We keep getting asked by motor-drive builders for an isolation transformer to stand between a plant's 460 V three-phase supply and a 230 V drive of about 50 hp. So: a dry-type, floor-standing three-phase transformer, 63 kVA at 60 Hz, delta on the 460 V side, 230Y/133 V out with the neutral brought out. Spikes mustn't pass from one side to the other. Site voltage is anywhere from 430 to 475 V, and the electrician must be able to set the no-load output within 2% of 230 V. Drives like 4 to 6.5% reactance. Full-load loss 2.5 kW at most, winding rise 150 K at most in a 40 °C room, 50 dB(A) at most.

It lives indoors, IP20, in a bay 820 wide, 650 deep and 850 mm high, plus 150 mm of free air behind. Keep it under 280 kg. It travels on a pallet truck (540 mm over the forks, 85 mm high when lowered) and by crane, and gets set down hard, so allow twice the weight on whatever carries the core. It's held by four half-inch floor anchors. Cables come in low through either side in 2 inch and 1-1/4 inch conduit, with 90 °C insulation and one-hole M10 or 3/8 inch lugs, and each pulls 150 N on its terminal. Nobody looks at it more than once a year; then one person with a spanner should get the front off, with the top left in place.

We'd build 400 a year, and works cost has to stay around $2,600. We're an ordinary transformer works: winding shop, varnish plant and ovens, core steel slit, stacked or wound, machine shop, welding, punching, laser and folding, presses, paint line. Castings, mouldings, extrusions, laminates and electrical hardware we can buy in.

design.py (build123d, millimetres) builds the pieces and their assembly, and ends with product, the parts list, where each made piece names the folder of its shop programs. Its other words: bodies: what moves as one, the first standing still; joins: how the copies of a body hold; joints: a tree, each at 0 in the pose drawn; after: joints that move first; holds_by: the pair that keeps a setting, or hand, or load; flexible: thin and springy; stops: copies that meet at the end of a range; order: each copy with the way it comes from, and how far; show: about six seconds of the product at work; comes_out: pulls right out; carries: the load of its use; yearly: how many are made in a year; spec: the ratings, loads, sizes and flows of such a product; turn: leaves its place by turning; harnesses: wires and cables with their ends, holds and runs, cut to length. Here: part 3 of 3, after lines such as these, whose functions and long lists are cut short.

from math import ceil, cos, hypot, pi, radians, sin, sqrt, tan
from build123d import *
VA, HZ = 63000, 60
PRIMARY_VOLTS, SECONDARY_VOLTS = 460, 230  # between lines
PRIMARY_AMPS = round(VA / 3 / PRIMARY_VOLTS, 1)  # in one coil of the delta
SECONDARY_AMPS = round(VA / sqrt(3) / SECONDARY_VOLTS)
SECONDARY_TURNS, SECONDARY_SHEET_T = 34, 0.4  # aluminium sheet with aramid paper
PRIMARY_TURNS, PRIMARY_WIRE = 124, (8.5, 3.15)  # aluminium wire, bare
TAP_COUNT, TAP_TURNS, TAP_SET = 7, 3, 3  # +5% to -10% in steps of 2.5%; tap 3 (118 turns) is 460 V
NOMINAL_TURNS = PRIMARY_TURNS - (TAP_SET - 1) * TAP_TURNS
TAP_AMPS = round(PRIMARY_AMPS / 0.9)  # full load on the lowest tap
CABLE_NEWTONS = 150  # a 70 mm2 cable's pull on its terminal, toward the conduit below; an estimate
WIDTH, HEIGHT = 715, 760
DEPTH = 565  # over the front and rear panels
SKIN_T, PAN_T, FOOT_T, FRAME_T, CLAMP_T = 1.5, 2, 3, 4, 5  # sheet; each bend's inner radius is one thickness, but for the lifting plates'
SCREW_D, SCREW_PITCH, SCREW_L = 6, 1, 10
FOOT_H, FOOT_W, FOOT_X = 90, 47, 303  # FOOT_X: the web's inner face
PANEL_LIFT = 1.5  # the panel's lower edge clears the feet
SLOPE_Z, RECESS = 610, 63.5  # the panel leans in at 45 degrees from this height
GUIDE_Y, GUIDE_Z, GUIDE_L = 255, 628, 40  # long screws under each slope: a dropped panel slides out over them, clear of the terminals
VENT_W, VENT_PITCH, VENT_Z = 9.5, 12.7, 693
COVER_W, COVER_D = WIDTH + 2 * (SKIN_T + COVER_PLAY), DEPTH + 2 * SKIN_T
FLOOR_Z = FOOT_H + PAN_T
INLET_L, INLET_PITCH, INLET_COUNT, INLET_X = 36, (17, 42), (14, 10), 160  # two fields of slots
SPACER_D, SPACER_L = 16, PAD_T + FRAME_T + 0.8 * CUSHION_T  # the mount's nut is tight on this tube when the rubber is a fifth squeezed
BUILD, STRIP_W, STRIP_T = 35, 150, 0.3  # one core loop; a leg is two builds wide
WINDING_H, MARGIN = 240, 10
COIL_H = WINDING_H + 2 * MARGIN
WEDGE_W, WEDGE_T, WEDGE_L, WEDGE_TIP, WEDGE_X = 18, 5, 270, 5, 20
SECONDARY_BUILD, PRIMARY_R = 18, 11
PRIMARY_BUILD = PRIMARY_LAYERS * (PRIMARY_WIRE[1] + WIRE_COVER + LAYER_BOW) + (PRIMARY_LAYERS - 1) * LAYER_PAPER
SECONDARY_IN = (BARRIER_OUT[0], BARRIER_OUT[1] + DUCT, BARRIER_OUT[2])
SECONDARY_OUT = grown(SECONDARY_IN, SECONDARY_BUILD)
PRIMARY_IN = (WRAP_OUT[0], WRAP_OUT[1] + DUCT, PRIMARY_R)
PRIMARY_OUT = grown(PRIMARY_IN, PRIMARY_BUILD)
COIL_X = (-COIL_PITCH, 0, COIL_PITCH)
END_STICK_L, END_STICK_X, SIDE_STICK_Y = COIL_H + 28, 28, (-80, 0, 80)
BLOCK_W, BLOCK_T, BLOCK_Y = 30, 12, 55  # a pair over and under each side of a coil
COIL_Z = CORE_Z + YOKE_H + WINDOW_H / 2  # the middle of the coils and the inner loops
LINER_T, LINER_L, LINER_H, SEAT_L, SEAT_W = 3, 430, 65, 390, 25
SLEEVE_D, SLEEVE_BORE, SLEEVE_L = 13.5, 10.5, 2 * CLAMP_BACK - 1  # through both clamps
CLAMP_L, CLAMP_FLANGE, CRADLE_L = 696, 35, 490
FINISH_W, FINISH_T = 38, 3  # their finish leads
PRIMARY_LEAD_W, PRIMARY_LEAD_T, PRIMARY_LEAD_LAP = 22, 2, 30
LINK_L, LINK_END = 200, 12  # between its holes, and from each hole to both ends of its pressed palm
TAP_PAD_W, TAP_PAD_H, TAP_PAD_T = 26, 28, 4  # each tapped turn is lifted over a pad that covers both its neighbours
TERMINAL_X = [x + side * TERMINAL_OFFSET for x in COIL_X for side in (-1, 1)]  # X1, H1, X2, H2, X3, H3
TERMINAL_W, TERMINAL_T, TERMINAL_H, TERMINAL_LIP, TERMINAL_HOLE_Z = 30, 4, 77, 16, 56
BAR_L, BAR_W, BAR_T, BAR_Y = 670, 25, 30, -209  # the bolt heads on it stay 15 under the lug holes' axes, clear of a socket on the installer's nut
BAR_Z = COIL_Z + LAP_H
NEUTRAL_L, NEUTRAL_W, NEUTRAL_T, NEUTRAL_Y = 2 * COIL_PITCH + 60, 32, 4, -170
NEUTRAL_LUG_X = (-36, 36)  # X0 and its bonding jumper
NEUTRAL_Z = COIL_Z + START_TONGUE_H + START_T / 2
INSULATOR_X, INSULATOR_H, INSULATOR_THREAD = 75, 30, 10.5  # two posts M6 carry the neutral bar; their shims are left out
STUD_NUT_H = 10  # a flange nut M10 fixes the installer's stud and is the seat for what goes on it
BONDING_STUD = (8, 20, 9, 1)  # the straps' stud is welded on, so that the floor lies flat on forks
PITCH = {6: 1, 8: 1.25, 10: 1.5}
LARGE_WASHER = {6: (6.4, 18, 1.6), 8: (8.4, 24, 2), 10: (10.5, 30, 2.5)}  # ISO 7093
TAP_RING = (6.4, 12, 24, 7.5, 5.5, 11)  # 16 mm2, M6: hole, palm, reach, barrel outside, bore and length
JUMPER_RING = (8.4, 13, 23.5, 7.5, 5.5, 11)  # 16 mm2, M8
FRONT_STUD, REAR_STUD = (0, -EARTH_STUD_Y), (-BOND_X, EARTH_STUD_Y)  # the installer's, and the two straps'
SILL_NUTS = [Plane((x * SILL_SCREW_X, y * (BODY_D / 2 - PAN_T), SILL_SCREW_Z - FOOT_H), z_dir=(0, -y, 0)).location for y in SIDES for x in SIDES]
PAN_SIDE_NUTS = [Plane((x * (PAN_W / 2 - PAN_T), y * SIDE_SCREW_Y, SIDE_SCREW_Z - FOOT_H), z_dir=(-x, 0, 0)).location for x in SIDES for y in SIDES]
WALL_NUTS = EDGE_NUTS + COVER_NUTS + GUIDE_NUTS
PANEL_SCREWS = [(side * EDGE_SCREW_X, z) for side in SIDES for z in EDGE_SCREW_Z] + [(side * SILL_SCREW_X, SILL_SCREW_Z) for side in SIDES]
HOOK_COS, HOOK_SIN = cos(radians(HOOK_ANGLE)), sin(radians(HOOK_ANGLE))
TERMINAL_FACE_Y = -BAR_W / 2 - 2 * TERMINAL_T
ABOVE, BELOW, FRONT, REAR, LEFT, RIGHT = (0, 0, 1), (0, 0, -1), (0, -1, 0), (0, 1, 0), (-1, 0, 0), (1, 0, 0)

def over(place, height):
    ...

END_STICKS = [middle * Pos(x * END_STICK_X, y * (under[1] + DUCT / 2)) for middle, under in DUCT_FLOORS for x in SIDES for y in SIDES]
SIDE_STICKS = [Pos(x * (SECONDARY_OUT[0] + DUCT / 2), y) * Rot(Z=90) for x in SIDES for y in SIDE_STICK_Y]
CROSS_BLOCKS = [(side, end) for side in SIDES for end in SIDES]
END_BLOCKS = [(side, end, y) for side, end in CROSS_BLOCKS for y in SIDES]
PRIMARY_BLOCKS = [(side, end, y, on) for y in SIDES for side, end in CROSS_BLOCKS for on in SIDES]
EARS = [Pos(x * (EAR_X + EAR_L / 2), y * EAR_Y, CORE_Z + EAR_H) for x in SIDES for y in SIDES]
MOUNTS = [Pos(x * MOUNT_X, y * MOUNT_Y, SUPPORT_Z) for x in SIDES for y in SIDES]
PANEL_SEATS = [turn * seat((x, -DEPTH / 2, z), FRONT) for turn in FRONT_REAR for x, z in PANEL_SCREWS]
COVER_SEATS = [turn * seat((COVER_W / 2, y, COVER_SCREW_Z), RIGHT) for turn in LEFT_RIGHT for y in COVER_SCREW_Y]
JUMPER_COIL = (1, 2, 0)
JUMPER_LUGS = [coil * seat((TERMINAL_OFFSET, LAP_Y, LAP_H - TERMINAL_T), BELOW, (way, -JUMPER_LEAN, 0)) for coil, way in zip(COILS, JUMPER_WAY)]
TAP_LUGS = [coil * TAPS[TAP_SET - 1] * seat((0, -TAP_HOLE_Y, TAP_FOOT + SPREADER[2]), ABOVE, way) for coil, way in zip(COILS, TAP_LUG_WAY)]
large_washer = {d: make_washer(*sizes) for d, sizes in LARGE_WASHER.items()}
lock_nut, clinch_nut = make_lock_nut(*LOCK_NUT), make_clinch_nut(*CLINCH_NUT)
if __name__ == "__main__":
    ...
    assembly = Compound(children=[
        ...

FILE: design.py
        *[over(place, SPACER_L) * large_washer[10] for place in MOUNTS],  # Mount washer
        *[over(place, SPACER_L + LARGE_WASHER[10][2]) * lock_nut for place in MOUNTS],  # Mount nut
    ])


# ================================================================ losses and impedance, at full load on the 460 V tap
HOT_OHM_MM = 4.56e-5  # aluminium at 170 C
MU_0 = 4e-10 * pi  # henry a millimetre
CORE_WATTS = 240  # estimated at 1.9 W/kg, for 1.45 T in a leg and 1.68 T in a loop
LEAD_WATTS = 100  # estimated for leads, joints and stray flux


def area(outline):
    x, y, r = outline
    return 4 * x * y - (4 - pi) * r * r


SECONDARY_AREA, PRIMARY_AREA = area(SECONDARY_OUT) - area(SECONDARY_IN), area(PRIMARY_OUT) - area(PRIMARY_IN)
SECONDARY_OHMS = HOT_OHM_MM * SECONDARY_TURNS * SECONDARY_AREA / SECONDARY_BUILD / (WINDING_H * SECONDARY_SHEET_T)
PRIMARY_OHMS = HOT_OHM_MM * NOMINAL_TURNS * PRIMARY_AREA / PRIMARY_BUILD / (PRIMARY_WIRE[0] * PRIMARY_WIRE[1])
LOAD_WATTS = 3 * (SECONDARY_OHMS * SECONDARY_AMPS ** 2 + PRIMARY_OHMS * PRIMARY_AMPS ** 2) + LEAD_WATTS
LEAKAGE_AREA = area(PRIMARY_IN) - area(SECONDARY_OUT) + (SECONDARY_AREA + PRIMARY_AREA) / 3
ROGOWSKI = 0.93  # the leakage flux spreads at the coil's ends
LEAKAGE_OHMS = 2 * pi * HZ * MU_0 * SECONDARY_TURNS ** 2 * ROGOWSKI * LEAKAGE_AREA / WINDING_H
IMPEDANCE = hypot(LOAD_WATTS / VA, LEAKAGE_OHMS * VA / SECONDARY_VOLTS ** 2)  # 2.9% resistance and 5.3% reactance give 6.1%

# ================================================================ product
BLUE, GREY, VARNISH, LAMINATE, CORE_STEEL = "#486a8e paint", "#7d8078 paint", "#dcc982 varnish", "#d8d6c4 plastic", "#403d45 varnish"
LINK_KINDS = ("Finish", "Primary")


def copies(name, count, first=1):
    return [f"{name}-{n}" for n in range(first, first + count)]


def made(name, material, finish, **more):
    return {name: {"folder": name.lower().replace(" ", "_"), "material": material, "finish": finish, **more}}

def flange_bolt_entry(d, length, grams, head="hex flange", plain=None):
    """plain: the length of shank without thread, if more than the run-out."""
    return {"bought": f"{head} bolt M{d} x {length}, class 8.8, zinc plated, DIN 6921", "material": "steel, class 8.8", "finish": "zinc steel", "grams": grams,
            "threads": [{"male": True, "d": d, "pitch": PITCH[d], "from": [0, 0, -(plain or 2 * PITCH[d])], "to": [0, 0, -length]}]}


def flange_nut_entry(d, grams):
    return {"bought": f"serrated flange nut M{d}, class 8, zinc plated, DIN 6923", "material": "steel, class 8", "finish": "zinc steel", "grams": grams,
            "threads": [{"male": False, "d": d, "pitch": PITCH[d], "from": [0, 0, 0], "to": [0, 0, d]}]}


def large_washer_entry(d, grams):
    _, outside, t = LARGE_WASHER[d]
    return {"bought": f"large or penny washer ISO7093 M{d}, {outside} x {t}, zinc steel", "material": "mild steel", "finish": "zinc steel", "grams": grams}


def conical_washer_entry(d, grams):
    return {"bought": f"conical spring washer M{d}, DIN 6796, zinc flake", "material": "spring steel", "finish": "zinc steel", "grams": grams}


def sleeving_entry(bore, grams):
    return {"bought": f"silicone-coated glass sleeving, bore {bore}, 600 V, 220 C", "material": "silicone on glass fabric", "finish": VARNISH, "grams": grams, "flexible": True}


def link_entry(mm2, width, t, grams):
    return {"bought": f"flexible flat braid {mm2} mm2, {width} x {t}, tinned copper, pressed palms for M8 at {LINK_L}", "material": "copper braid, tinned", "finish": "tin", "grams": grams}


def marker_entry(grams):
    return {"bought": "self-adhesive wire marker, glass cloth", "material": "glass fabric", "finish": "white paper", "grams": grams, "flexible": True}


def ring_lug_entry(mm2, d, grams):
    return {"bought": f"bare ring terminal {mm2} mm2, M{d}", "material": "copper, tinned", "finish": "tin", "grams": grams}


def put(names, way, travel):
    return {"put": [names] if isinstance(names, str) else names, "from": way, "travel": travel}


def lead_in(names, *path):
    return {"put": [names] if isinstance(names, str) else names, "path": path}


def in_place(names, how):
    return {"put": [names] if isinstance(names, str) else names, "in_place": how}


def bolting(kind, first, count, way, travel, far_washers=None, far_travel=22, beyond=(), far_beyond=()):
    """Washer and bolt from one side; washer, spring washer and nut from the other. beyond, far_beyond: their further moves, once out of the hole or off the bolt."""
    far = [far_washers or copies(f"{kind} large washer", count, first), copies(f"{kind} spring washer", count, first), copies(f"{kind} nut", count, first)]
    return [put(copies(f"{kind} washer", count, first), way, 10), lead_in(copies(f"{kind} bolt", count, first), [travel * v for v in way], *beyond),
            *[lead_in(names, [-far_travel * v for v in way], *far_beyond) for names in far]]


def sticks(c, duct):
    """The sticks of coil c in its inner (0), main (1) or outer (2) duct."""
    sides = copies("Side duct stick", len(SIDE_STICKS), len(SIDE_STICKS) * c + 1)
    others = ([], sides + copies("Inner corner stick", 4, 4 * c + 1), copies("Outer corner stick", 4, 4 * c + 1))
    return copies("End duct stick", 4, len(END_STICKS) * c + 4 * duct + 1) + others[duct]


def leg_half(c, side):
    """The loop that forms this side of coil c's leg."""
    return "Outer core loop-1" if side * COIL_X[c] > 0 else f"Inner core loop-{c + (side > 0)}"


def coil_joins(c):
    n = c + 1
    barrier, secondary, inner, foil, outer, primary = (f"{name}-{n}" for name in ("Ground barrier", "Secondary winding", "Inner wrap", "Shield", "Outer wrap", "Primary winding"))
    joins = [[stick, wall, "glue"] for duct, walls in enumerate(((barrier, secondary), (secondary, inner), (outer, primary))) for stick in sticks(c, duct) for wall in walls]
    joins += [[a, b, "glue"] for a, b in ((secondary, barrier), (foil, inner), (outer, foil), (primary, outer))]
    joins += [[f"Shield separator-{n}", foil, "glue"], [f"Tap label-{n}", primary, "glue"]]
    joins += [[packing, secondary, "glue"] for packing in copies("Secondary packing", 2, 2 * c + 1)]
    joins += [[packing, primary, "glue"] for packing in copies("Primary packing", 2, 2 * c + 1)]
    joins += [[wedge, other, "glue"] for wedge, side in zip(copies("Coil wedge", 4, 4 * c + 1), (-1, -1, 1, 1)) for other in (barrier, leg_half(c, side))]
    joins += [[pad, primary, "glue"] for pad in copies("Tap pad", TAP_COUNT, TAP_COUNT * c + 1)]
    joins += [[f"Start sleeve-{n}", f"Start lead-{n}", "glue"]]
    joins += [[f"{kind} sleeve-{n}", f"{kind} link-{n}", "glue"] for kind in LINK_KINDS]  # a dab of silicone at each end
    joins += [[f"{lead}-{n}", secondary, "weld"] for lead in ("Start lead", "Finish lead")]
    return joins + [[lead, primary, "weld"] for lead in (f"Primary lead-{n}", *copies("Tap lug", TAP_COUNT, TAP_COUNT * c + 1))]


def packings(c, end):
    return [f"{name} packing-{2 * c + 1 + (end > 0)}" for name in ("Secondary", "Primary")]


def block_joins():
    # Each block is tight between the coils' ends and a yoke, an ear's liner or a finger; "glue" is the baked varnish
    joins = []
    for n, (side, end) in enumerate(CROSS_BLOCKS, 1):
        joins += [[f"Coil block-{n}", other, "glue"] for other in (leg_half(1, side), *packings(1, end), *packings(1 + side, end))]
    for n, (side, end, _, on) in enumerate(PRIMARY_BLOCKS, 1):
        joins += [[f"Primary block-{n}", other, "glue"] for other in (leg_half(1, side), packings(1 + side * (on > 0), end)[1])]
    for n, (side, end, y) in enumerate(END_BLOCKS, 1):
        bed = f"Lifting plate-{1 + (side > 0)}" if end > 0 else f"Ear liner-{2 + side + (y > 0)}"
        joins += [[f"End block-{n}", other, "glue"] for other in (bed, *packings(1 + side, end))]
    return joins


def coil_steps(c):
    # The start lead is welded to the sheet's end on the bench. All else is built outward from the barrier on one mandrel,
    # with sticks, separator, pads, lugs and leads laid in as the layers go on; here each is put in beside a whole layer
    n = c + 1
    return {"group": f"coil {n}", "steps": [
        {"put": [f"Start lead-{n}"]},
        in_place(f"Secondary winding-{n}", "wound"),
        in_place(f"Ground barrier-{n}", "wound"),
        put(f"Finish lead-{n}", FRONT, 30),
        in_place(copies("Secondary packing", 2, 2 * c + 1), "wound"),
        put(sticks(c, 0) + sticks(c, 1), BELOW, END_STICK_L),
        in_place(f"Inner wrap-{n}", "wound"),
        in_place(f"Shield-{n}", "wound"),
        put(f"Shield separator-{n}", ABOVE, COIL_H),
        in_place(f"Outer wrap-{n}", "wound"),
        in_place(f"Primary winding-{n}", "wound"),
        put(f"Primary lead-{n}", ABOVE, 60),
        put(copies("Tap lug", TAP_COUNT, TAP_COUNT * c + 1), FRONT, 30),
        put(copies("Tap pad", TAP_COUNT, TAP_COUNT * c + 1), ABOVE, TAP_PAD_H),
        put(sticks(c, 2), BELOW, END_STICK_L),
        in_place(copies("Primary packing", 2, 2 * c + 1), "wound"),
        in_place(f"Start sleeve-{n}", "threaded"),
        put(f"Tap label-{n}", FRONT, 30)]}


def loop_steps(n):
    # The bands are laid through the coils first, and sealed once the loop is laced over them
    return [in_place(f"Inner core loop-{n}", "opened"), put(copies("Loop seal", 2, 2 * n - 1), ABOVE, 30), in_place(copies("Loop band", 2, 2 * n - 1), "threaded")]


def clamp_steps(n, way, *brackets):
    return {"group": f"clamp {n}", "steps": [
        {"put": [f"Core clamp-{n}"]},
        put([f"Right clamp foot-{n}", f"Left clamp foot-{n}", *brackets], way, 30),
        put(f"Core seat-{n}", [-v for v in way], 40),
        put(f"Clamp liner-{n}", [-v for v in way], 40)]}


def wall_nuts(n):
    count = len(WALL_NUTS)
    return copies("Wall clinch nut", count, count * (n - 1) + 1)


def side_steps(n, inward, *labels):
    clinched = wall_nuts(n)
    return {"group": f"side {n}", "steps": [
        {"put": [f"Side panel-{n}"]},
        put(clinched[:2], (0, -inward[0], 0), 10),
        put(clinched[2:4], (0, inward[0], 0), 10),
        put(clinched[4:], inward, 10),
        put(copies("Vent cheek", 2, 2 * n - 1), inward, 40),
        put(copies("Hook pin", 2, 2 * n - 1), inward, 30),
        *[put(name, inward, 30) for name in labels]]}


def lug_end(place, sizes, lug, on, stud):
    """The end of a wire in a drawn ring lug."""
    _, _, reach, barrel, _, _ = sizes
    mouth = place * Pos(reach, 0, barrel / 2)
    return {"on": on, "drawn": lug, "by": f"ring M{stud}", "at": [round(v, 2) for v in mouth.position], "out": [round(v, 3) for v in mouth.x_axis.direction]}


# Each jumper has a black glass sleeve. H3's, which passes two other coils, is lashed with glass tape to H2's and H1's where it crosses them,
# so that the three loops brace each other well before the bare taps. The wires are drawn through the lashings when the taps are changed.
LASHINGS = {"lashing 1": ((-42, -232, -104), LEFT), "lashing 2": ((120, -220, -40), BELOW)}  # from the middle coil's middle, and the way of H3's wire
JUMPER_RUNS = [  # from, free length, the spots that it is led through, to; each jumper is long enough to reach every tap
    ("line 1", 255, [(-92, -204, 80), (-82, -220, -6), (-72, -228, -80)], "lashing 1"),
    ("lashing 1", 125, [(-10, -238, -92), (0, -238, -66), (0, -226, -44)], "tap 2"),
    ("line 2", 170, [(100, -205, 80), (116, -216, 15)], "lashing 2"),
    ("lashing 2", 160, [(130, -224, -82), (162, -236, -92), (186, -240, -66), (188, -226, -44)], "tap 3"),
    ("line 3", 185, [(170, -216, 80), (132, -222, 20)], "lashing 2"),
    ("lashing 2", 195, [(96, -220, -84), (36, -224, -104)], "lashing 1"),
    ("lashing 1", 155, [(-90, -236, -88), (-135, -216, -54)], "tap 1")]


def before_coils(spot):
    return list(Vector(spot) + (0, 0, COIL_Z))


def jumpers():
    lines = {f"line {h}": lug_end(place, JUMPER_RING, f"Jumper ring lug-{h}", f"Terminal-{2 * h}", 8) for h, place in enumerate(JUMPER_LUGS, 1)}
    taps = {f"tap {c}": lug_end(place, TAP_RING, f"Tap ring lug-{c}", f"Tap lug-{TAP_COUNT * (c - 1) + TAP_SET}", 6) for c, place in enumerate(TAP_LUGS, 1)}
    return {"name": "Tap jumpers", "after": "Tap nut-1", "ends": {**lines, **taps},
            "holds": {name: {"at": before_coils(spot), "along": way} for name, (spot, way) in LASHINGS.items()},
            "runs": [{"via": [start, length, *map(before_coils, spots), end], "cover": "sleeve"} for start, length, spots, end in JUMPER_RUNS],
            "wires": [[f"H{h}", f"line {h}.1", f"tap {c + 1}.1", "16 mm2 black silicone 600 V", TAP_AMPS] for h, c in enumerate(JUMPER_COIL, 1)]}


UNSCREWED = 360 * SCREW_L / SCREW_PITCH  # degrees until a screw is right out
# Unscrewed, a panel stays on its pins until it is lifted along its lip. With the cover off it comes straight out that way;
# with the cover on it is lifted just clear of the pins, then drawn forward and down under the rim.
PANEL_WAY = (0, -HOOK_COS, HOOK_SIN)
PANEL_DRAW, PANEL_SWING, UNHOOK = 200, 135, 11
UNDER_RIM = ([UNHOOK * v for v in PANEL_WAY], (0, -100, -85))
COVER_LIFT = 200
FRONT_LABELS = [f"{kind} label-1" for kind in ("Rating", "Warning", "Shield", "Asset")]
FRONT_SCREWS = {f"front screw {n + 1}": UNSCREWED for n in range(len(PANEL_SCREWS))}
COVER_SCREWS = {f"cover screw {n + 1}": UNSCREWED for n in range(len(COVER_SEATS))}


def screw_joints(names, places):
    return [{"name": name, "type": "screw", "on": "frame", "moves": name, "at": list(place.position), "axis": [round(v) for v in place.z_axis.direction],
             "pitch": SCREW_PITCH, "range": [0, UNSCREWED], "comes_out": True} for name, place in zip(names, places)]


product = {
    "name": "63 kVA dry-type three-phase transformer",
    "yearly": 400,
    "pieces": {
        **made("Foot", "mild steel S235", BLUE),
        **made("Floor pan", "steel DC01", BLUE),
        **made("Side support", "mild steel S235", BLUE),
        **made("Centre support", "mild steel S235", BLUE),
        **made("Centre pad", "silicone", "black rubber"),
        **made("Vibration pad", "rubber CR", "black rubber"),
        **made("Rubber washer", "rubber CR", "black rubber"),
        **made("Mount spacer", "mild steel S235", "zinc steel"),
        **made("Side panel", "steel DC01", BLUE),
        **made("Vent cheek", "steel DC01", BLUE),
        **made("Access panel", "steel DC01", BLUE),
        **made("Cover", "steel DC01", BLUE),
        **made("Tag", "aluminium 5052-H32", "#242424 anodised"),
        **made("Rating label", "polyester film", "white plastic"),
        **made("Warning label", "polyester film", "white plastic"),
        **made("Shield label", "polyester film", "#9a9c9a plastic"),
        **made("Asset label", "polyester film", "white plastic"),
        **made("Wiring label", "polyester film", "white plastic"),
        **made("Tap label", "aramid paper", "white paper"),
        **made("Inner core loop", "grain-oriented electrical steel", CORE_STEEL),
        **made("Outer core loop", "grain-oriented electrical steel", CORE_STEEL),
        **made("Core clamp", "mild steel S235", GREY),
        **made("Right clamp foot", "mild steel S235", GREY),
        **made("Left clamp foot", "mild steel S235", GREY),
        **made("Lifting plate", "high-strength steel S700MC", GREY),
        **made("Clamp liner", "GPO-3 laminate", LAMINATE),
        **made("Ear liner", "aramid paper", VARNISH),
        **made("Core seat", "GPO-3 laminate", LAMINATE),
        **made("Tie sleeve", "filament-wound GRP", LAMINATE),
        **made("Core earth strap", "copper ETP", "copper"),
        **made("Coil block", "pultruded GRP", LAMINATE),
        **made("Primary block", "pultruded GRP", LAMINATE),
        **made("End block", "pultruded GRP", LAMINATE),
        **made("Coil wedge", "pultruded GRP", LAMINATE),
        **made("Ground barrier", "insulation winding", VARNISH),
        **made("Secondary winding", "aluminium winding", VARNISH),
        **made("Secondary packing", "insulation winding", VARNISH),
        **made("Inner wrap", "insulation winding", VARNISH),
        **made("Shield", "copper ETP", "copper", flexible=True),
        **made("Shield separator", "aramid paper", VARNISH),
        **made("Outer wrap", "insulation winding", VARNISH),
        **made("Primary winding", "aluminium winding", VARNISH),
        **made("Primary packing", "insulation winding", VARNISH),
        **made("End duct stick", "pultruded GRP", LAMINATE),
        **made("Side duct stick", "pultruded GRP", LAMINATE),
        **made("Inner corner stick", "pultruded GRP", LAMINATE),
        **made("Outer corner stick", "pultruded GRP", LAMINATE),
        **made("Start lead", "aluminium 1350", "aluminium"),
        **made("Finish lead", "aluminium 1350", "aluminium"),
        **made("Primary lead", "aluminium 1350", "aluminium"),
        **made("Tap pad", "pultruded GRP", LAMINATE),
        **made("Tap lug", "aluminium 1350", "aluminium"),
        **made("Terminal post", "mild steel S235", BLUE),
        **made("Terminal bar", "pultruded GRP", LAMINATE),
        **made("Terminal", "copper ETP", "copper"),
        **made("Neutral bar", "copper ETP", "copper"),
        **made("Neutral bracket", "mild steel S235", GREY),
        **made("Shield bus", "copper ETP", "copper", flexible=True),
        **made("Shield strap", "copper ETP", "copper", flexible=True),
        **made("Bonding strap", "copper ETP", "copper", flexible=True),
        "Neutral insulator": {"bought": "busbar insulator 30 high M6", "material": "BMC with brass inserts", "finish": "red plastic", "grams": 33.4,
                              "threads": [{"male": False, "d": 6, "pitch": PITCH[6], "from": [0, 0, z], "to": [0, 0, abs(z - INSULATOR_THREAD)]} for z in (0, INSULATOR_H)]},
        "Hook pin": {"bought": "weld pin 5 x 16, ISO 13918 UT, steel 4.8, copper plated", "material": "mild steel S235", "finish": BLUE, "grams": 2.5},
        "Bonding stud": {"bought": "weld stud M8 x 20, ISO 13918 PT, steel 4.8, copper plated", "material": "mild steel S235", "finish": "copper plated steel", "grams": 6.55,
                         "threads": [{"male": True, "d": 8, "pitch": PITCH[8], "from": [0, 0, 2], "to": [0, 0, BONDING_STUD[1]]}]},
        "Start sleeve": sleeving_entry(22, 2.6),
        "Finish link": link_entry(50, FINISH_W, FINISH_T, 130),
        "Primary link": link_entry(20, PRIMARY_LEAD_W, PRIMARY_LEAD_T, 50),
        "Finish sleeve": sleeving_entry(26, 10),
        "Primary sleeve": sleeving_entry(16, 6),
        "Terminal marker": marker_entry(0.2),
        "Neutral marker": marker_entry(0.15),
        "Core band": {"bought": "steel strapping 19 x 0.8", "material": "steel", "finish": "blackened steel", "grams": 197, "flexible": True},
        "Band seal": {"bought": "crimp seal for 19 mm steel strapping", "material": "steel", "finish": "zinc steel", "grams": 8},
        "Loop band": {"bought": "steel strapping 19 x 0.5", "material": "steel", "finish": "blackened steel", "grams": 75, "flexible": True},
        "Loop seal": {"bought": "short crimp seal for 19 x 0.5 steel strapping", "material": "steel", "finish": "zinc steel", "grams": 3.5},
        "Tag rivet": {"bought": "RIVET 2.5x2", "finish": "aluminium"},
        "Bus rivet": {"bought": "RIVET 4x0.6", "finish": "copper"},
        "Jumper ring lug": ring_lug_entry(16, 8, 4.5),
        "Tap ring lug": ring_lug_entry(16, 6, 4.9),
        # The serrations cut through the paint and bond each sheet to the earthed floor.
        **{f"{kind} screw": flange_bolt_entry(SCREW_D, SCREW_L, 7.1, "serrated hex flange") for kind in ("Panel", "Cover", "Side")},
        "Guide screw": flange_bolt_entry(SCREW_D, GUIDE_L, 12.5, "fully threaded serrated hex flange"),
        "Insulator screw": flange_bolt_entry(6, 12, 7.5, "serrated hex flange"),
        "Floor clinch nut": {"bought": "CLINCH M6"},
        "Wall clinch nut": {"bought": "CLINCH M6"},
        "Frame bolt": flange_bolt_entry(8, 20, 17.1),
        "Bar bolt": flange_bolt_entry(8, 45, 26.7, plain=23),
        "Frame nut": flange_nut_entry(8, 7.9),
        "Terminal bolt": flange_bolt_entry(6, 45, 14.4, plain=27),
        "Terminal nut": flange_nut_entry(6, 3.8),
        "Earth stud": flange_bolt_entry(10, 35, 36),
        "Earth bolt": flange_bolt_entry(8, 20, 17.1),
        "Earth nut": flange_nut_entry(10, 14),
        "Clamp nut": flange_nut_entry(8, 7.9),
        "Earth washer": large_washer_entry(8, 6.2),
        "Earth seat washer": large_washer_entry(10, 12.2),
        "Earth spring washer": conical_washer_entry(8, 3.1),
        "Strap nut": {"bought": "ISO4032 M8"},
        "Lap bolt": {"bought": "ISO4017 M8x25"},
        "Lap washer": {"bought": "ISO7089 M8"},
        "Lap large washer": large_washer_entry(8, 6.2),
        "Lap spring washer": conical_washer_entry(8, 3.1),
        "Lap nut": {"bought": "ISO4032 M8"},
        "Tap bolt": {"bought": "ISO4017 M6x20"},
        "Tap washer": {"bought": "ISO7089 M6"},
        "Tap copper washer": {"bought": "contact washer M6, 18 x 2, tinned copper", "material": "copper, tinned", "finish": "tin", "grams": 4},
        "Tap large washer": large_washer_entry(6, 2.8),
        "Tap spring washer": conical_washer_entry(6, 1.4),
        "Tap nut": {"bought": "ISO4032 M6"},
        "Tie bolt": {"bought": "ISO4017 M10x190"},
        "Tie washer": {"bought": "ISO7089 M10"},
        "Tie insulating washer": {"bought": "insulating washer M10, 24 x 3, glass epoxy G11", "material": "G11 laminate", "finish": "#9aa86a plastic", "grams": 2},
        "Tie spring washer": {"bought": "spring lock washer M10, DIN 127 B, 10.2 x 18.1 x 2.2", "material": "zinc steel", "finish": "zinc steel", "grams": 2.6},
        "Tie nut": {"bought": "ISO4032 M10"},
        "Mount bolt": {"bought": "ISO4017 M10x40"},
        "Mount washer": large_washer_entry(10, 12.2),
        "Mount nut": {"bought": "ISO7040 M10"},
    },
    "bodies": {
        "frame": ["Floor pan-1"],
        "front panel": ["Access panel-1", *FRONT_LABELS],
        "cover": ["Cover-1", "Tag-1", *copies("Tag rivet", 2)],
        **{name: [screw] for name, screw in zip(FRONT_SCREWS, copies("Panel screw", 6))},
        **{name: [screw] for name, screw in zip(COVER_SCREWS, copies("Cover screw", 6))},
    },
    "joins": [
        *[join for c in range(3) for join in coil_joins(c)],
        *block_joins(),
        *[[f"Loop band-{n}", f"Inner core loop-{(n + 1) // 2}", "tie"] for n in range(1, 5)],  # one turn, tensioned and sealed
        *[[f"Loop seal-{n}", f"Loop band-{n}", "crimp"] for n in range(1, 5)],
        *[[name, "Outer core loop-1", "glue"] for name in copies("Loop band", 4)],  # nested and varnished
        *[[f"Core band-{n}", "Outer core loop-1", "tie"] for n in (1, 2)],  # one turn, tensioned and sealed
        *[[f"Band seal-{n}", f"Core band-{n}", "crimp"] for n in (1, 2)],
        *[[f"{hand} clamp foot-{n}", f"Core clamp-{n}", "weld"] for n in (1, 2) for hand in ("Right", "Left")],  # MIG fillets
        *[[name, "Core clamp-1", "weld"] for name in copies("Neutral bracket", 2)],  # MIG fillets
        *[[f"{strip}-{n}", f"Core clamp-{n}", "glue"] for n in (1, 2) for strip in ("Core seat", "Clamp liner")],  # tacked on, then clamped and varnished
        *[[f"Ear liner-{n + 1}", f"Core clamp-{n % 2 + 1}", "glue"] for n in range(len(EARS))],  # varnish
        *[[name, "Terminal bar-1", "glue"] for name in copies("Terminal marker", 6)],
        ["Neutral marker-1", "Neutral bar-1", "glue"],
        *[[f"Vent cheek-{n}", f"Side panel-{(n + 1) // 2}", "weld"] for n in range(1, 5)],  # spot welds
        *[[f"Hook pin-{n}", f"Vent cheek-{n}", "weld"] for n in range(1, 5)],  # stud welds
        ["Bonding stud-1", "Floor pan-1", "weld"],  # stud weld
        ["Centre pad-1", "Centre support-1", "glue"],
        *[[name, "Access panel-1", "glue"] for name in FRONT_LABELS],
        ["Wiring label-1", "Side panel-1", "glue"],
        # The nuts are clinched: the sheet flows into a groove in each shank, which has no interference
        *[[name, "Floor pan-1", "press"] for name in copies("Floor clinch nut", len(SILL_NUTS + PAN_SIDE_NUTS))],
        *[[name, f"Side panel-{n}", "press"] for n in (1, 2) for name in wall_nuts(n)],
    ],
    # Front and cover have no guide or hinge: their joints are the ways that hands take them off
    # The rear panel comes off like the front, and the jumpers are rebolted from tap to tap; these have no joints
    "joints": [
        {"name": "front", "type": "turn-slide", "on": "frame", "moves": "front panel", "at": [-WIDTH / 2, -DEPTH / 2, FOOT_H + PANEL_LIFT], "axis": PANEL_WAY, "about": BELOW,
         "range": {"slide": [0, PANEL_DRAW], "turn": [0, PANEL_SWING]}, "after": {**COVER_SCREWS, "cover": COVER_LIFT, **FRONT_SCREWS, "front.slide": PANEL_DRAW}, "comes_out": True, "holds_by": "hand"},
        {"name": "cover", "type": "slide", "on": "frame", "moves": "cover", "at": [0, 0, HEIGHT], "axis": ABOVE,
         "range": [0, COVER_LIFT], "after": COVER_SCREWS, "comes_out": True, "holds_by": "hand"},
        *screw_joints(FRONT_SCREWS, PANEL_SEATS),
        *screw_joints(COVER_SCREWS, COVER_SEATS),
    ],
    "stops": [{"joint": "front.slide", "at": 0, "between": ["Access panel-1", "Floor pan-1"]},
              {"joint": "cover", "at": 0, "between": ["Cover-1", "Side panel-1"]}],
    # Supply: 460 V, three-phase, 79 A, through a knockout to H1, H2, H3 (Terminal-2, -4, -6).
    # The installer's 100 A breaker protects and isolates it; there is no fuse or switch inside.
    # Each H terminal feeds its own primary's start through the primary lead, and another primary's tap through a jumper.
    # Output: 230Y/133 V, 158 A, from X1, X2, X3 (Terminal-1, -3, -5) and X0 (the neutral bar).
    # The secondaries are wound against the primaries' hand: X1-X0 is in phase with H1-H3, so the low side lags by 30 degrees (Dyn1, IEEE C57.12.70).
    # Earth: the installer's on Earth stud-1. The core is strapped to the rear clamp, and that to Bonding stud-1, as are the shields.
    # Each jumper has its ring lugs crimped on at the bench; in the order the lugs go in before their wire
    "harnesses": [jumpers()],
    "order": [
        {"put": copies("Foot", 2)},
        {"group": "floor", "steps": [
            {"put": ["Floor pan-1"]},
            put("Bonding stud-1", ABOVE, 30),
            *[put(copies("Floor clinch nut", 2, 2 * n + 1), way, 10) for n, way in enumerate((REAR, FRONT, RIGHT, LEFT))]]},
        put("@floor", ABOVE, 60),
        put([*copies("Side support", 2), "Centre support-1"], ABOVE, 60),
        lead_in(copies("Frame bolt", 3), (0, 0, 25), (80, 0, 0), (0, 0, 120)),
        lead_in(copies("Frame bolt", 5, 4), (0, 0, 25), (-80, 0, 0), (0, 0, 120)),
        put(copies("Frame nut", 8), BELOW, 20),
        put("Earth stud-1", BELOW, 40),
        put("Earth nut-1", ABOVE, 35),
        put(["Earth nut-2", "Earth seat washer-1"], ABOVE, 30),
        put([*copies("Vibration pad", 4), "Centre pad-1"], ABOVE, 20),
        {"group": "core and coils", "steps": [
            coil_steps(1), {"put": ["@coil 2"]},
            coil_steps(0), put("@coil 1", LEFT, 50),
            coil_steps(2), put("@coil 3", RIGHT, 50),
            *loop_steps(1),
            *loop_steps(2),
            in_place("Outer core loop-1", "opened"),
            put("Core earth strap-1", RIGHT, 70),
            put(copies("Band seal", 2), ABOVE, 20),  # each is threaded onto its band and crimped under tension
            in_place(copies("Core band", 2), "threaded"),
            put(copies("Coil wedge", 12), ABOVE, WEDGE_L + 2 * BUILD + BLOCK_T),
            clamp_steps(1, FRONT, *copies("Neutral bracket", 2)), lead_in("@clamp 1", (0, -LINER_T, 0), (0, 0, -120)),
            clamp_steps(2, REAR), lead_in("@clamp 2", (0, CLAMP_FLANGE, 0), (0, 0, -120)),
            put(copies("Tie sleeve", 2), REAR, SLEEVE_L + 10),
            put(copies("Tie insulating washer", 2), REAR, 10),
            *bolting("Tie", 1, 2, REAR, 200, copies("Tie washer", 2, 3), 19),
            put(copies("Ear liner", 2), LEFT, 130),
            put(copies("Ear liner", 2, 3), RIGHT, 130),
            put(copies("Coil block", 4), REAR, 180),
            put(copies("Primary block", 8), FRONT, 130),
            put(copies("Primary block", 8, 9), REAR, 130),
            put(copies("End block", 4), LEFT, 130),
            put(copies("End block", 4, 5), RIGHT, 130),
            put("Neutral bar-1", FRONT, 50),
            put(copies("Neutral insulator", 2), FRONT, 50),
            put(copies("Insulator screw", 2), BELOW, 20),
            put(copies("Insulator screw", 2, 3), ABOVE, 20),
            *bolting("Lap", 1, 3, ABOVE, 30),
            in_place("Neutral marker-1", "wound"),
            put("Shield bus-1", BELOW, 30),
            put("Shield strap-1", BELOW, 30),
            put(copies("Bus rivet", 4), BELOW, 20),
            lead_in("Earth bolt-1", (0, -25, 0), (-150, 0, 0)),
            lead_in("Earth bolt-2", (0, -25, 0), (150, 0, 0)),
            put("Bonding strap-1", REAR, 25),
            put("Earth washer-2", REAR, 25),
            put("Earth spring washer-2", REAR, 25),
            put(["Strap nut-2", "Clamp nut-1"], REAR, 25),
            put("Lifting plate-1", LEFT, 80),
            put("Lifting plate-2", RIGHT, 80),
            put(copies("Frame bolt", 4, 11), FRONT, 30),
            put(copies("Frame nut", 4, 13), REAR, 20),
            put(copies("Frame bolt", 4, 15), REAR, 30),
            put(copies("Frame nut", 4, 17), FRONT, 20)]},
        put("@core and coils", ABOVE, 100),  # after it is varnished and baked, with its contacts masked
        put(copies("Mount spacer", 4), ABOVE, 20),
        put(copies("Mount bolt", 4), BELOW, 45),
        put(copies("Rubber washer", 4), ABOVE, 30),
        put(copies("Mount washer", 4), ABOVE, 30),
        put(copies("Mount nut", 4), ABOVE, 30),
        put("Earth washer-1", ABOVE, 30),
        put("Earth spring washer-1", ABOVE, 30),
        put("Strap nut-1", ABOVE, 30),
        put(copies("Terminal post", 2), ABOVE, 30),
        lead_in("Frame bolt-9", (0, 0, 25), (25, 0, 0), (0, -120, 0)),
        lead_in("Frame bolt-10", (0, 0, 25), (-25, 0, 0), (0, -120, 0)),
        put(copies("Frame nut", 2, 9), BELOW, 20),
        {"group": "terminal bar", "steps": [
            {"put": ["Terminal bar-1"]},
            put(copies("Terminal", 6), FRONT, 80),
            put(copies("Terminal bolt", 6), ABOVE, 55),
            put(copies("Terminal nut", 6), BELOW, 15),
            in_place(copies("Terminal marker", 6), "wound")]},
        put("@terminal bar", FRONT, 80),
        put(copies("Bar bolt", 2), ABOVE, 60),
        lead_in("Frame nut-11", (0, 0, -20), (25, 0, 0), (0, -120, 0)),
        lead_in("Frame nut-12", (0, 0, -20), (-25, 0, 0), (0, -120, 0)),
        put([name for kind in LINK_KINDS for name in copies(f"{kind} link", 3)], ABOVE, 120),
        in_place([name for kind in LINK_KINDS for name in copies(f"{kind} sleeve", 3)], "threaded"),  # slipped on at the bench
        *bolting("Lap", 10, 3, FRONT, 28, beyond=[(-35, 0, 0), (0, 0, 80)]),
        *bolting("Lap", 13, 3, REAR, 28, far_travel=19.5, beyond=[(35, 0, 0), (0, 0, 80)], far_beyond=[(35, 0, 0), (0, 0, 80)]),
        put(copies("Jumper ring lug", 3), BELOW, 20),
        *bolting("Lap", 4, 6, BELOW, 32, beyond=[(-20, 0, 0), (0, -80, 0)]),
        put(copies("Tap copper washer", 3), FRONT, 30),
        put(copies("Tap ring lug", 3), FRONT, 30),
        *bolting("Tap", 1, 3, ABOVE, 25),
        side_steps(1, RIGHT, "Wiring label-1"), put("@side 1", LEFT, 60), put(copies("Side screw", 2) + copies("Guide screw", 2), LEFT, 50),
        side_steps(2, LEFT), put("@side 2", RIGHT, 60), put(copies("Side screw", 2, 3) + copies("Guide screw", 2, 3), RIGHT, 50),
        put("Access panel-2", (0, HOOK_COS, HOOK_SIN), PANEL_DRAW),
        put(copies("Panel screw", 6, 7), REAR, 20),
        {"group": "cover", "steps": [{"put": ["Cover-1"]}, put("Tag-1", FRONT, 20), put(copies("Tag rivet", 2), FRONT, 20)]},
        put("@cover", ABOVE, 60),
        put(copies("Cover screw", 3), LEFT, 20),
        put(copies("Cover screw", 3, 4), RIGHT, 20),
        lead_in("Access panel-1", *UNDER_RIM),
        put(copies("Panel screw", 6), FRONT, 20),
        put(FRONT_LABELS, FRONT, 20),
    ],
    "show": [
        {"move": COVER_SCREWS, "seconds": 1},
        {"move": {"cover": COVER_LIFT}, "seconds": 1.5},
        {"move": FRONT_SCREWS, "seconds": 1},
        {"move": {"front.slide": PANEL_DRAW}, "seconds": 1},
        {"move": {"front.turn": PANEL_SWING}, "seconds": 1.5},
    ],
    "carries": [{"on": copies("Terminal", 6), "newtons": 6 * CABLE_NEWTONS}],  # all six cables at once
    "spec": {
        "size": [COVER_W, COVER_D, HEIGHT],  # over the cover, without the screws' heads
        "grams": 243000,
        "volts": PRIMARY_VOLTS, "amps": round(VA / sqrt(3) / PRIMARY_VOLTS), "hz": HZ,
        "ka": round(SECONDARY_AMPS / IMPEDANCE / 1000, 1),  # a bolted fault on the secondary
        "bil_kv": 10, "watts_lost": round(CORE_WATTS + LOAD_WATTS, -1), "cooling": "AN", "ip": 20,
        "flows": [{"of": "air", "in": [INLET_X + INLET_PITCH[0] / 2, INLET_PITCH[1] / 2, FLOOR_Z], "out": [0, RECESS + SKIN_T - DEPTH / 2, VENT_Z + VENT_W]}],
        "mates": [*[[name, "lug M10", [x, BAR_Y + TERMINAL_FACE_Y, BAR_Z - TERMINAL_T + TERMINAL_HOLE_Z], FRONT] for name, x in zip(copies("Terminal", 6), TERMINAL_X)],
                  ["Neutral bar-1", "lug M10", [NEUTRAL_LUG_X[0], NEUTRAL_Y, NEUTRAL_Z + NEUTRAL_T], ABOVE],
                  ["Earth nut-1", "stud M10", [*FRONT_STUD, FLOOR_Z + STUD_NUT_H], ABOVE],
                  ["Tap lug-1", "lug M6"],
                  *[[name, "anchor slots"] for name in copies("Foot", 2)],
                  *[[name, "conduit knockouts"] for name in copies("Side panel", 2)]],
        "loads": [{"on": "Terminal-3", "newtons": CABLE_NEWTONS, "way": BELOW},
                  {"on": "Neutral bar-1", "newtons": len(NEUTRAL_LUG_X) * CABLE_NEWTONS, "way": BELOW}],
    },
}
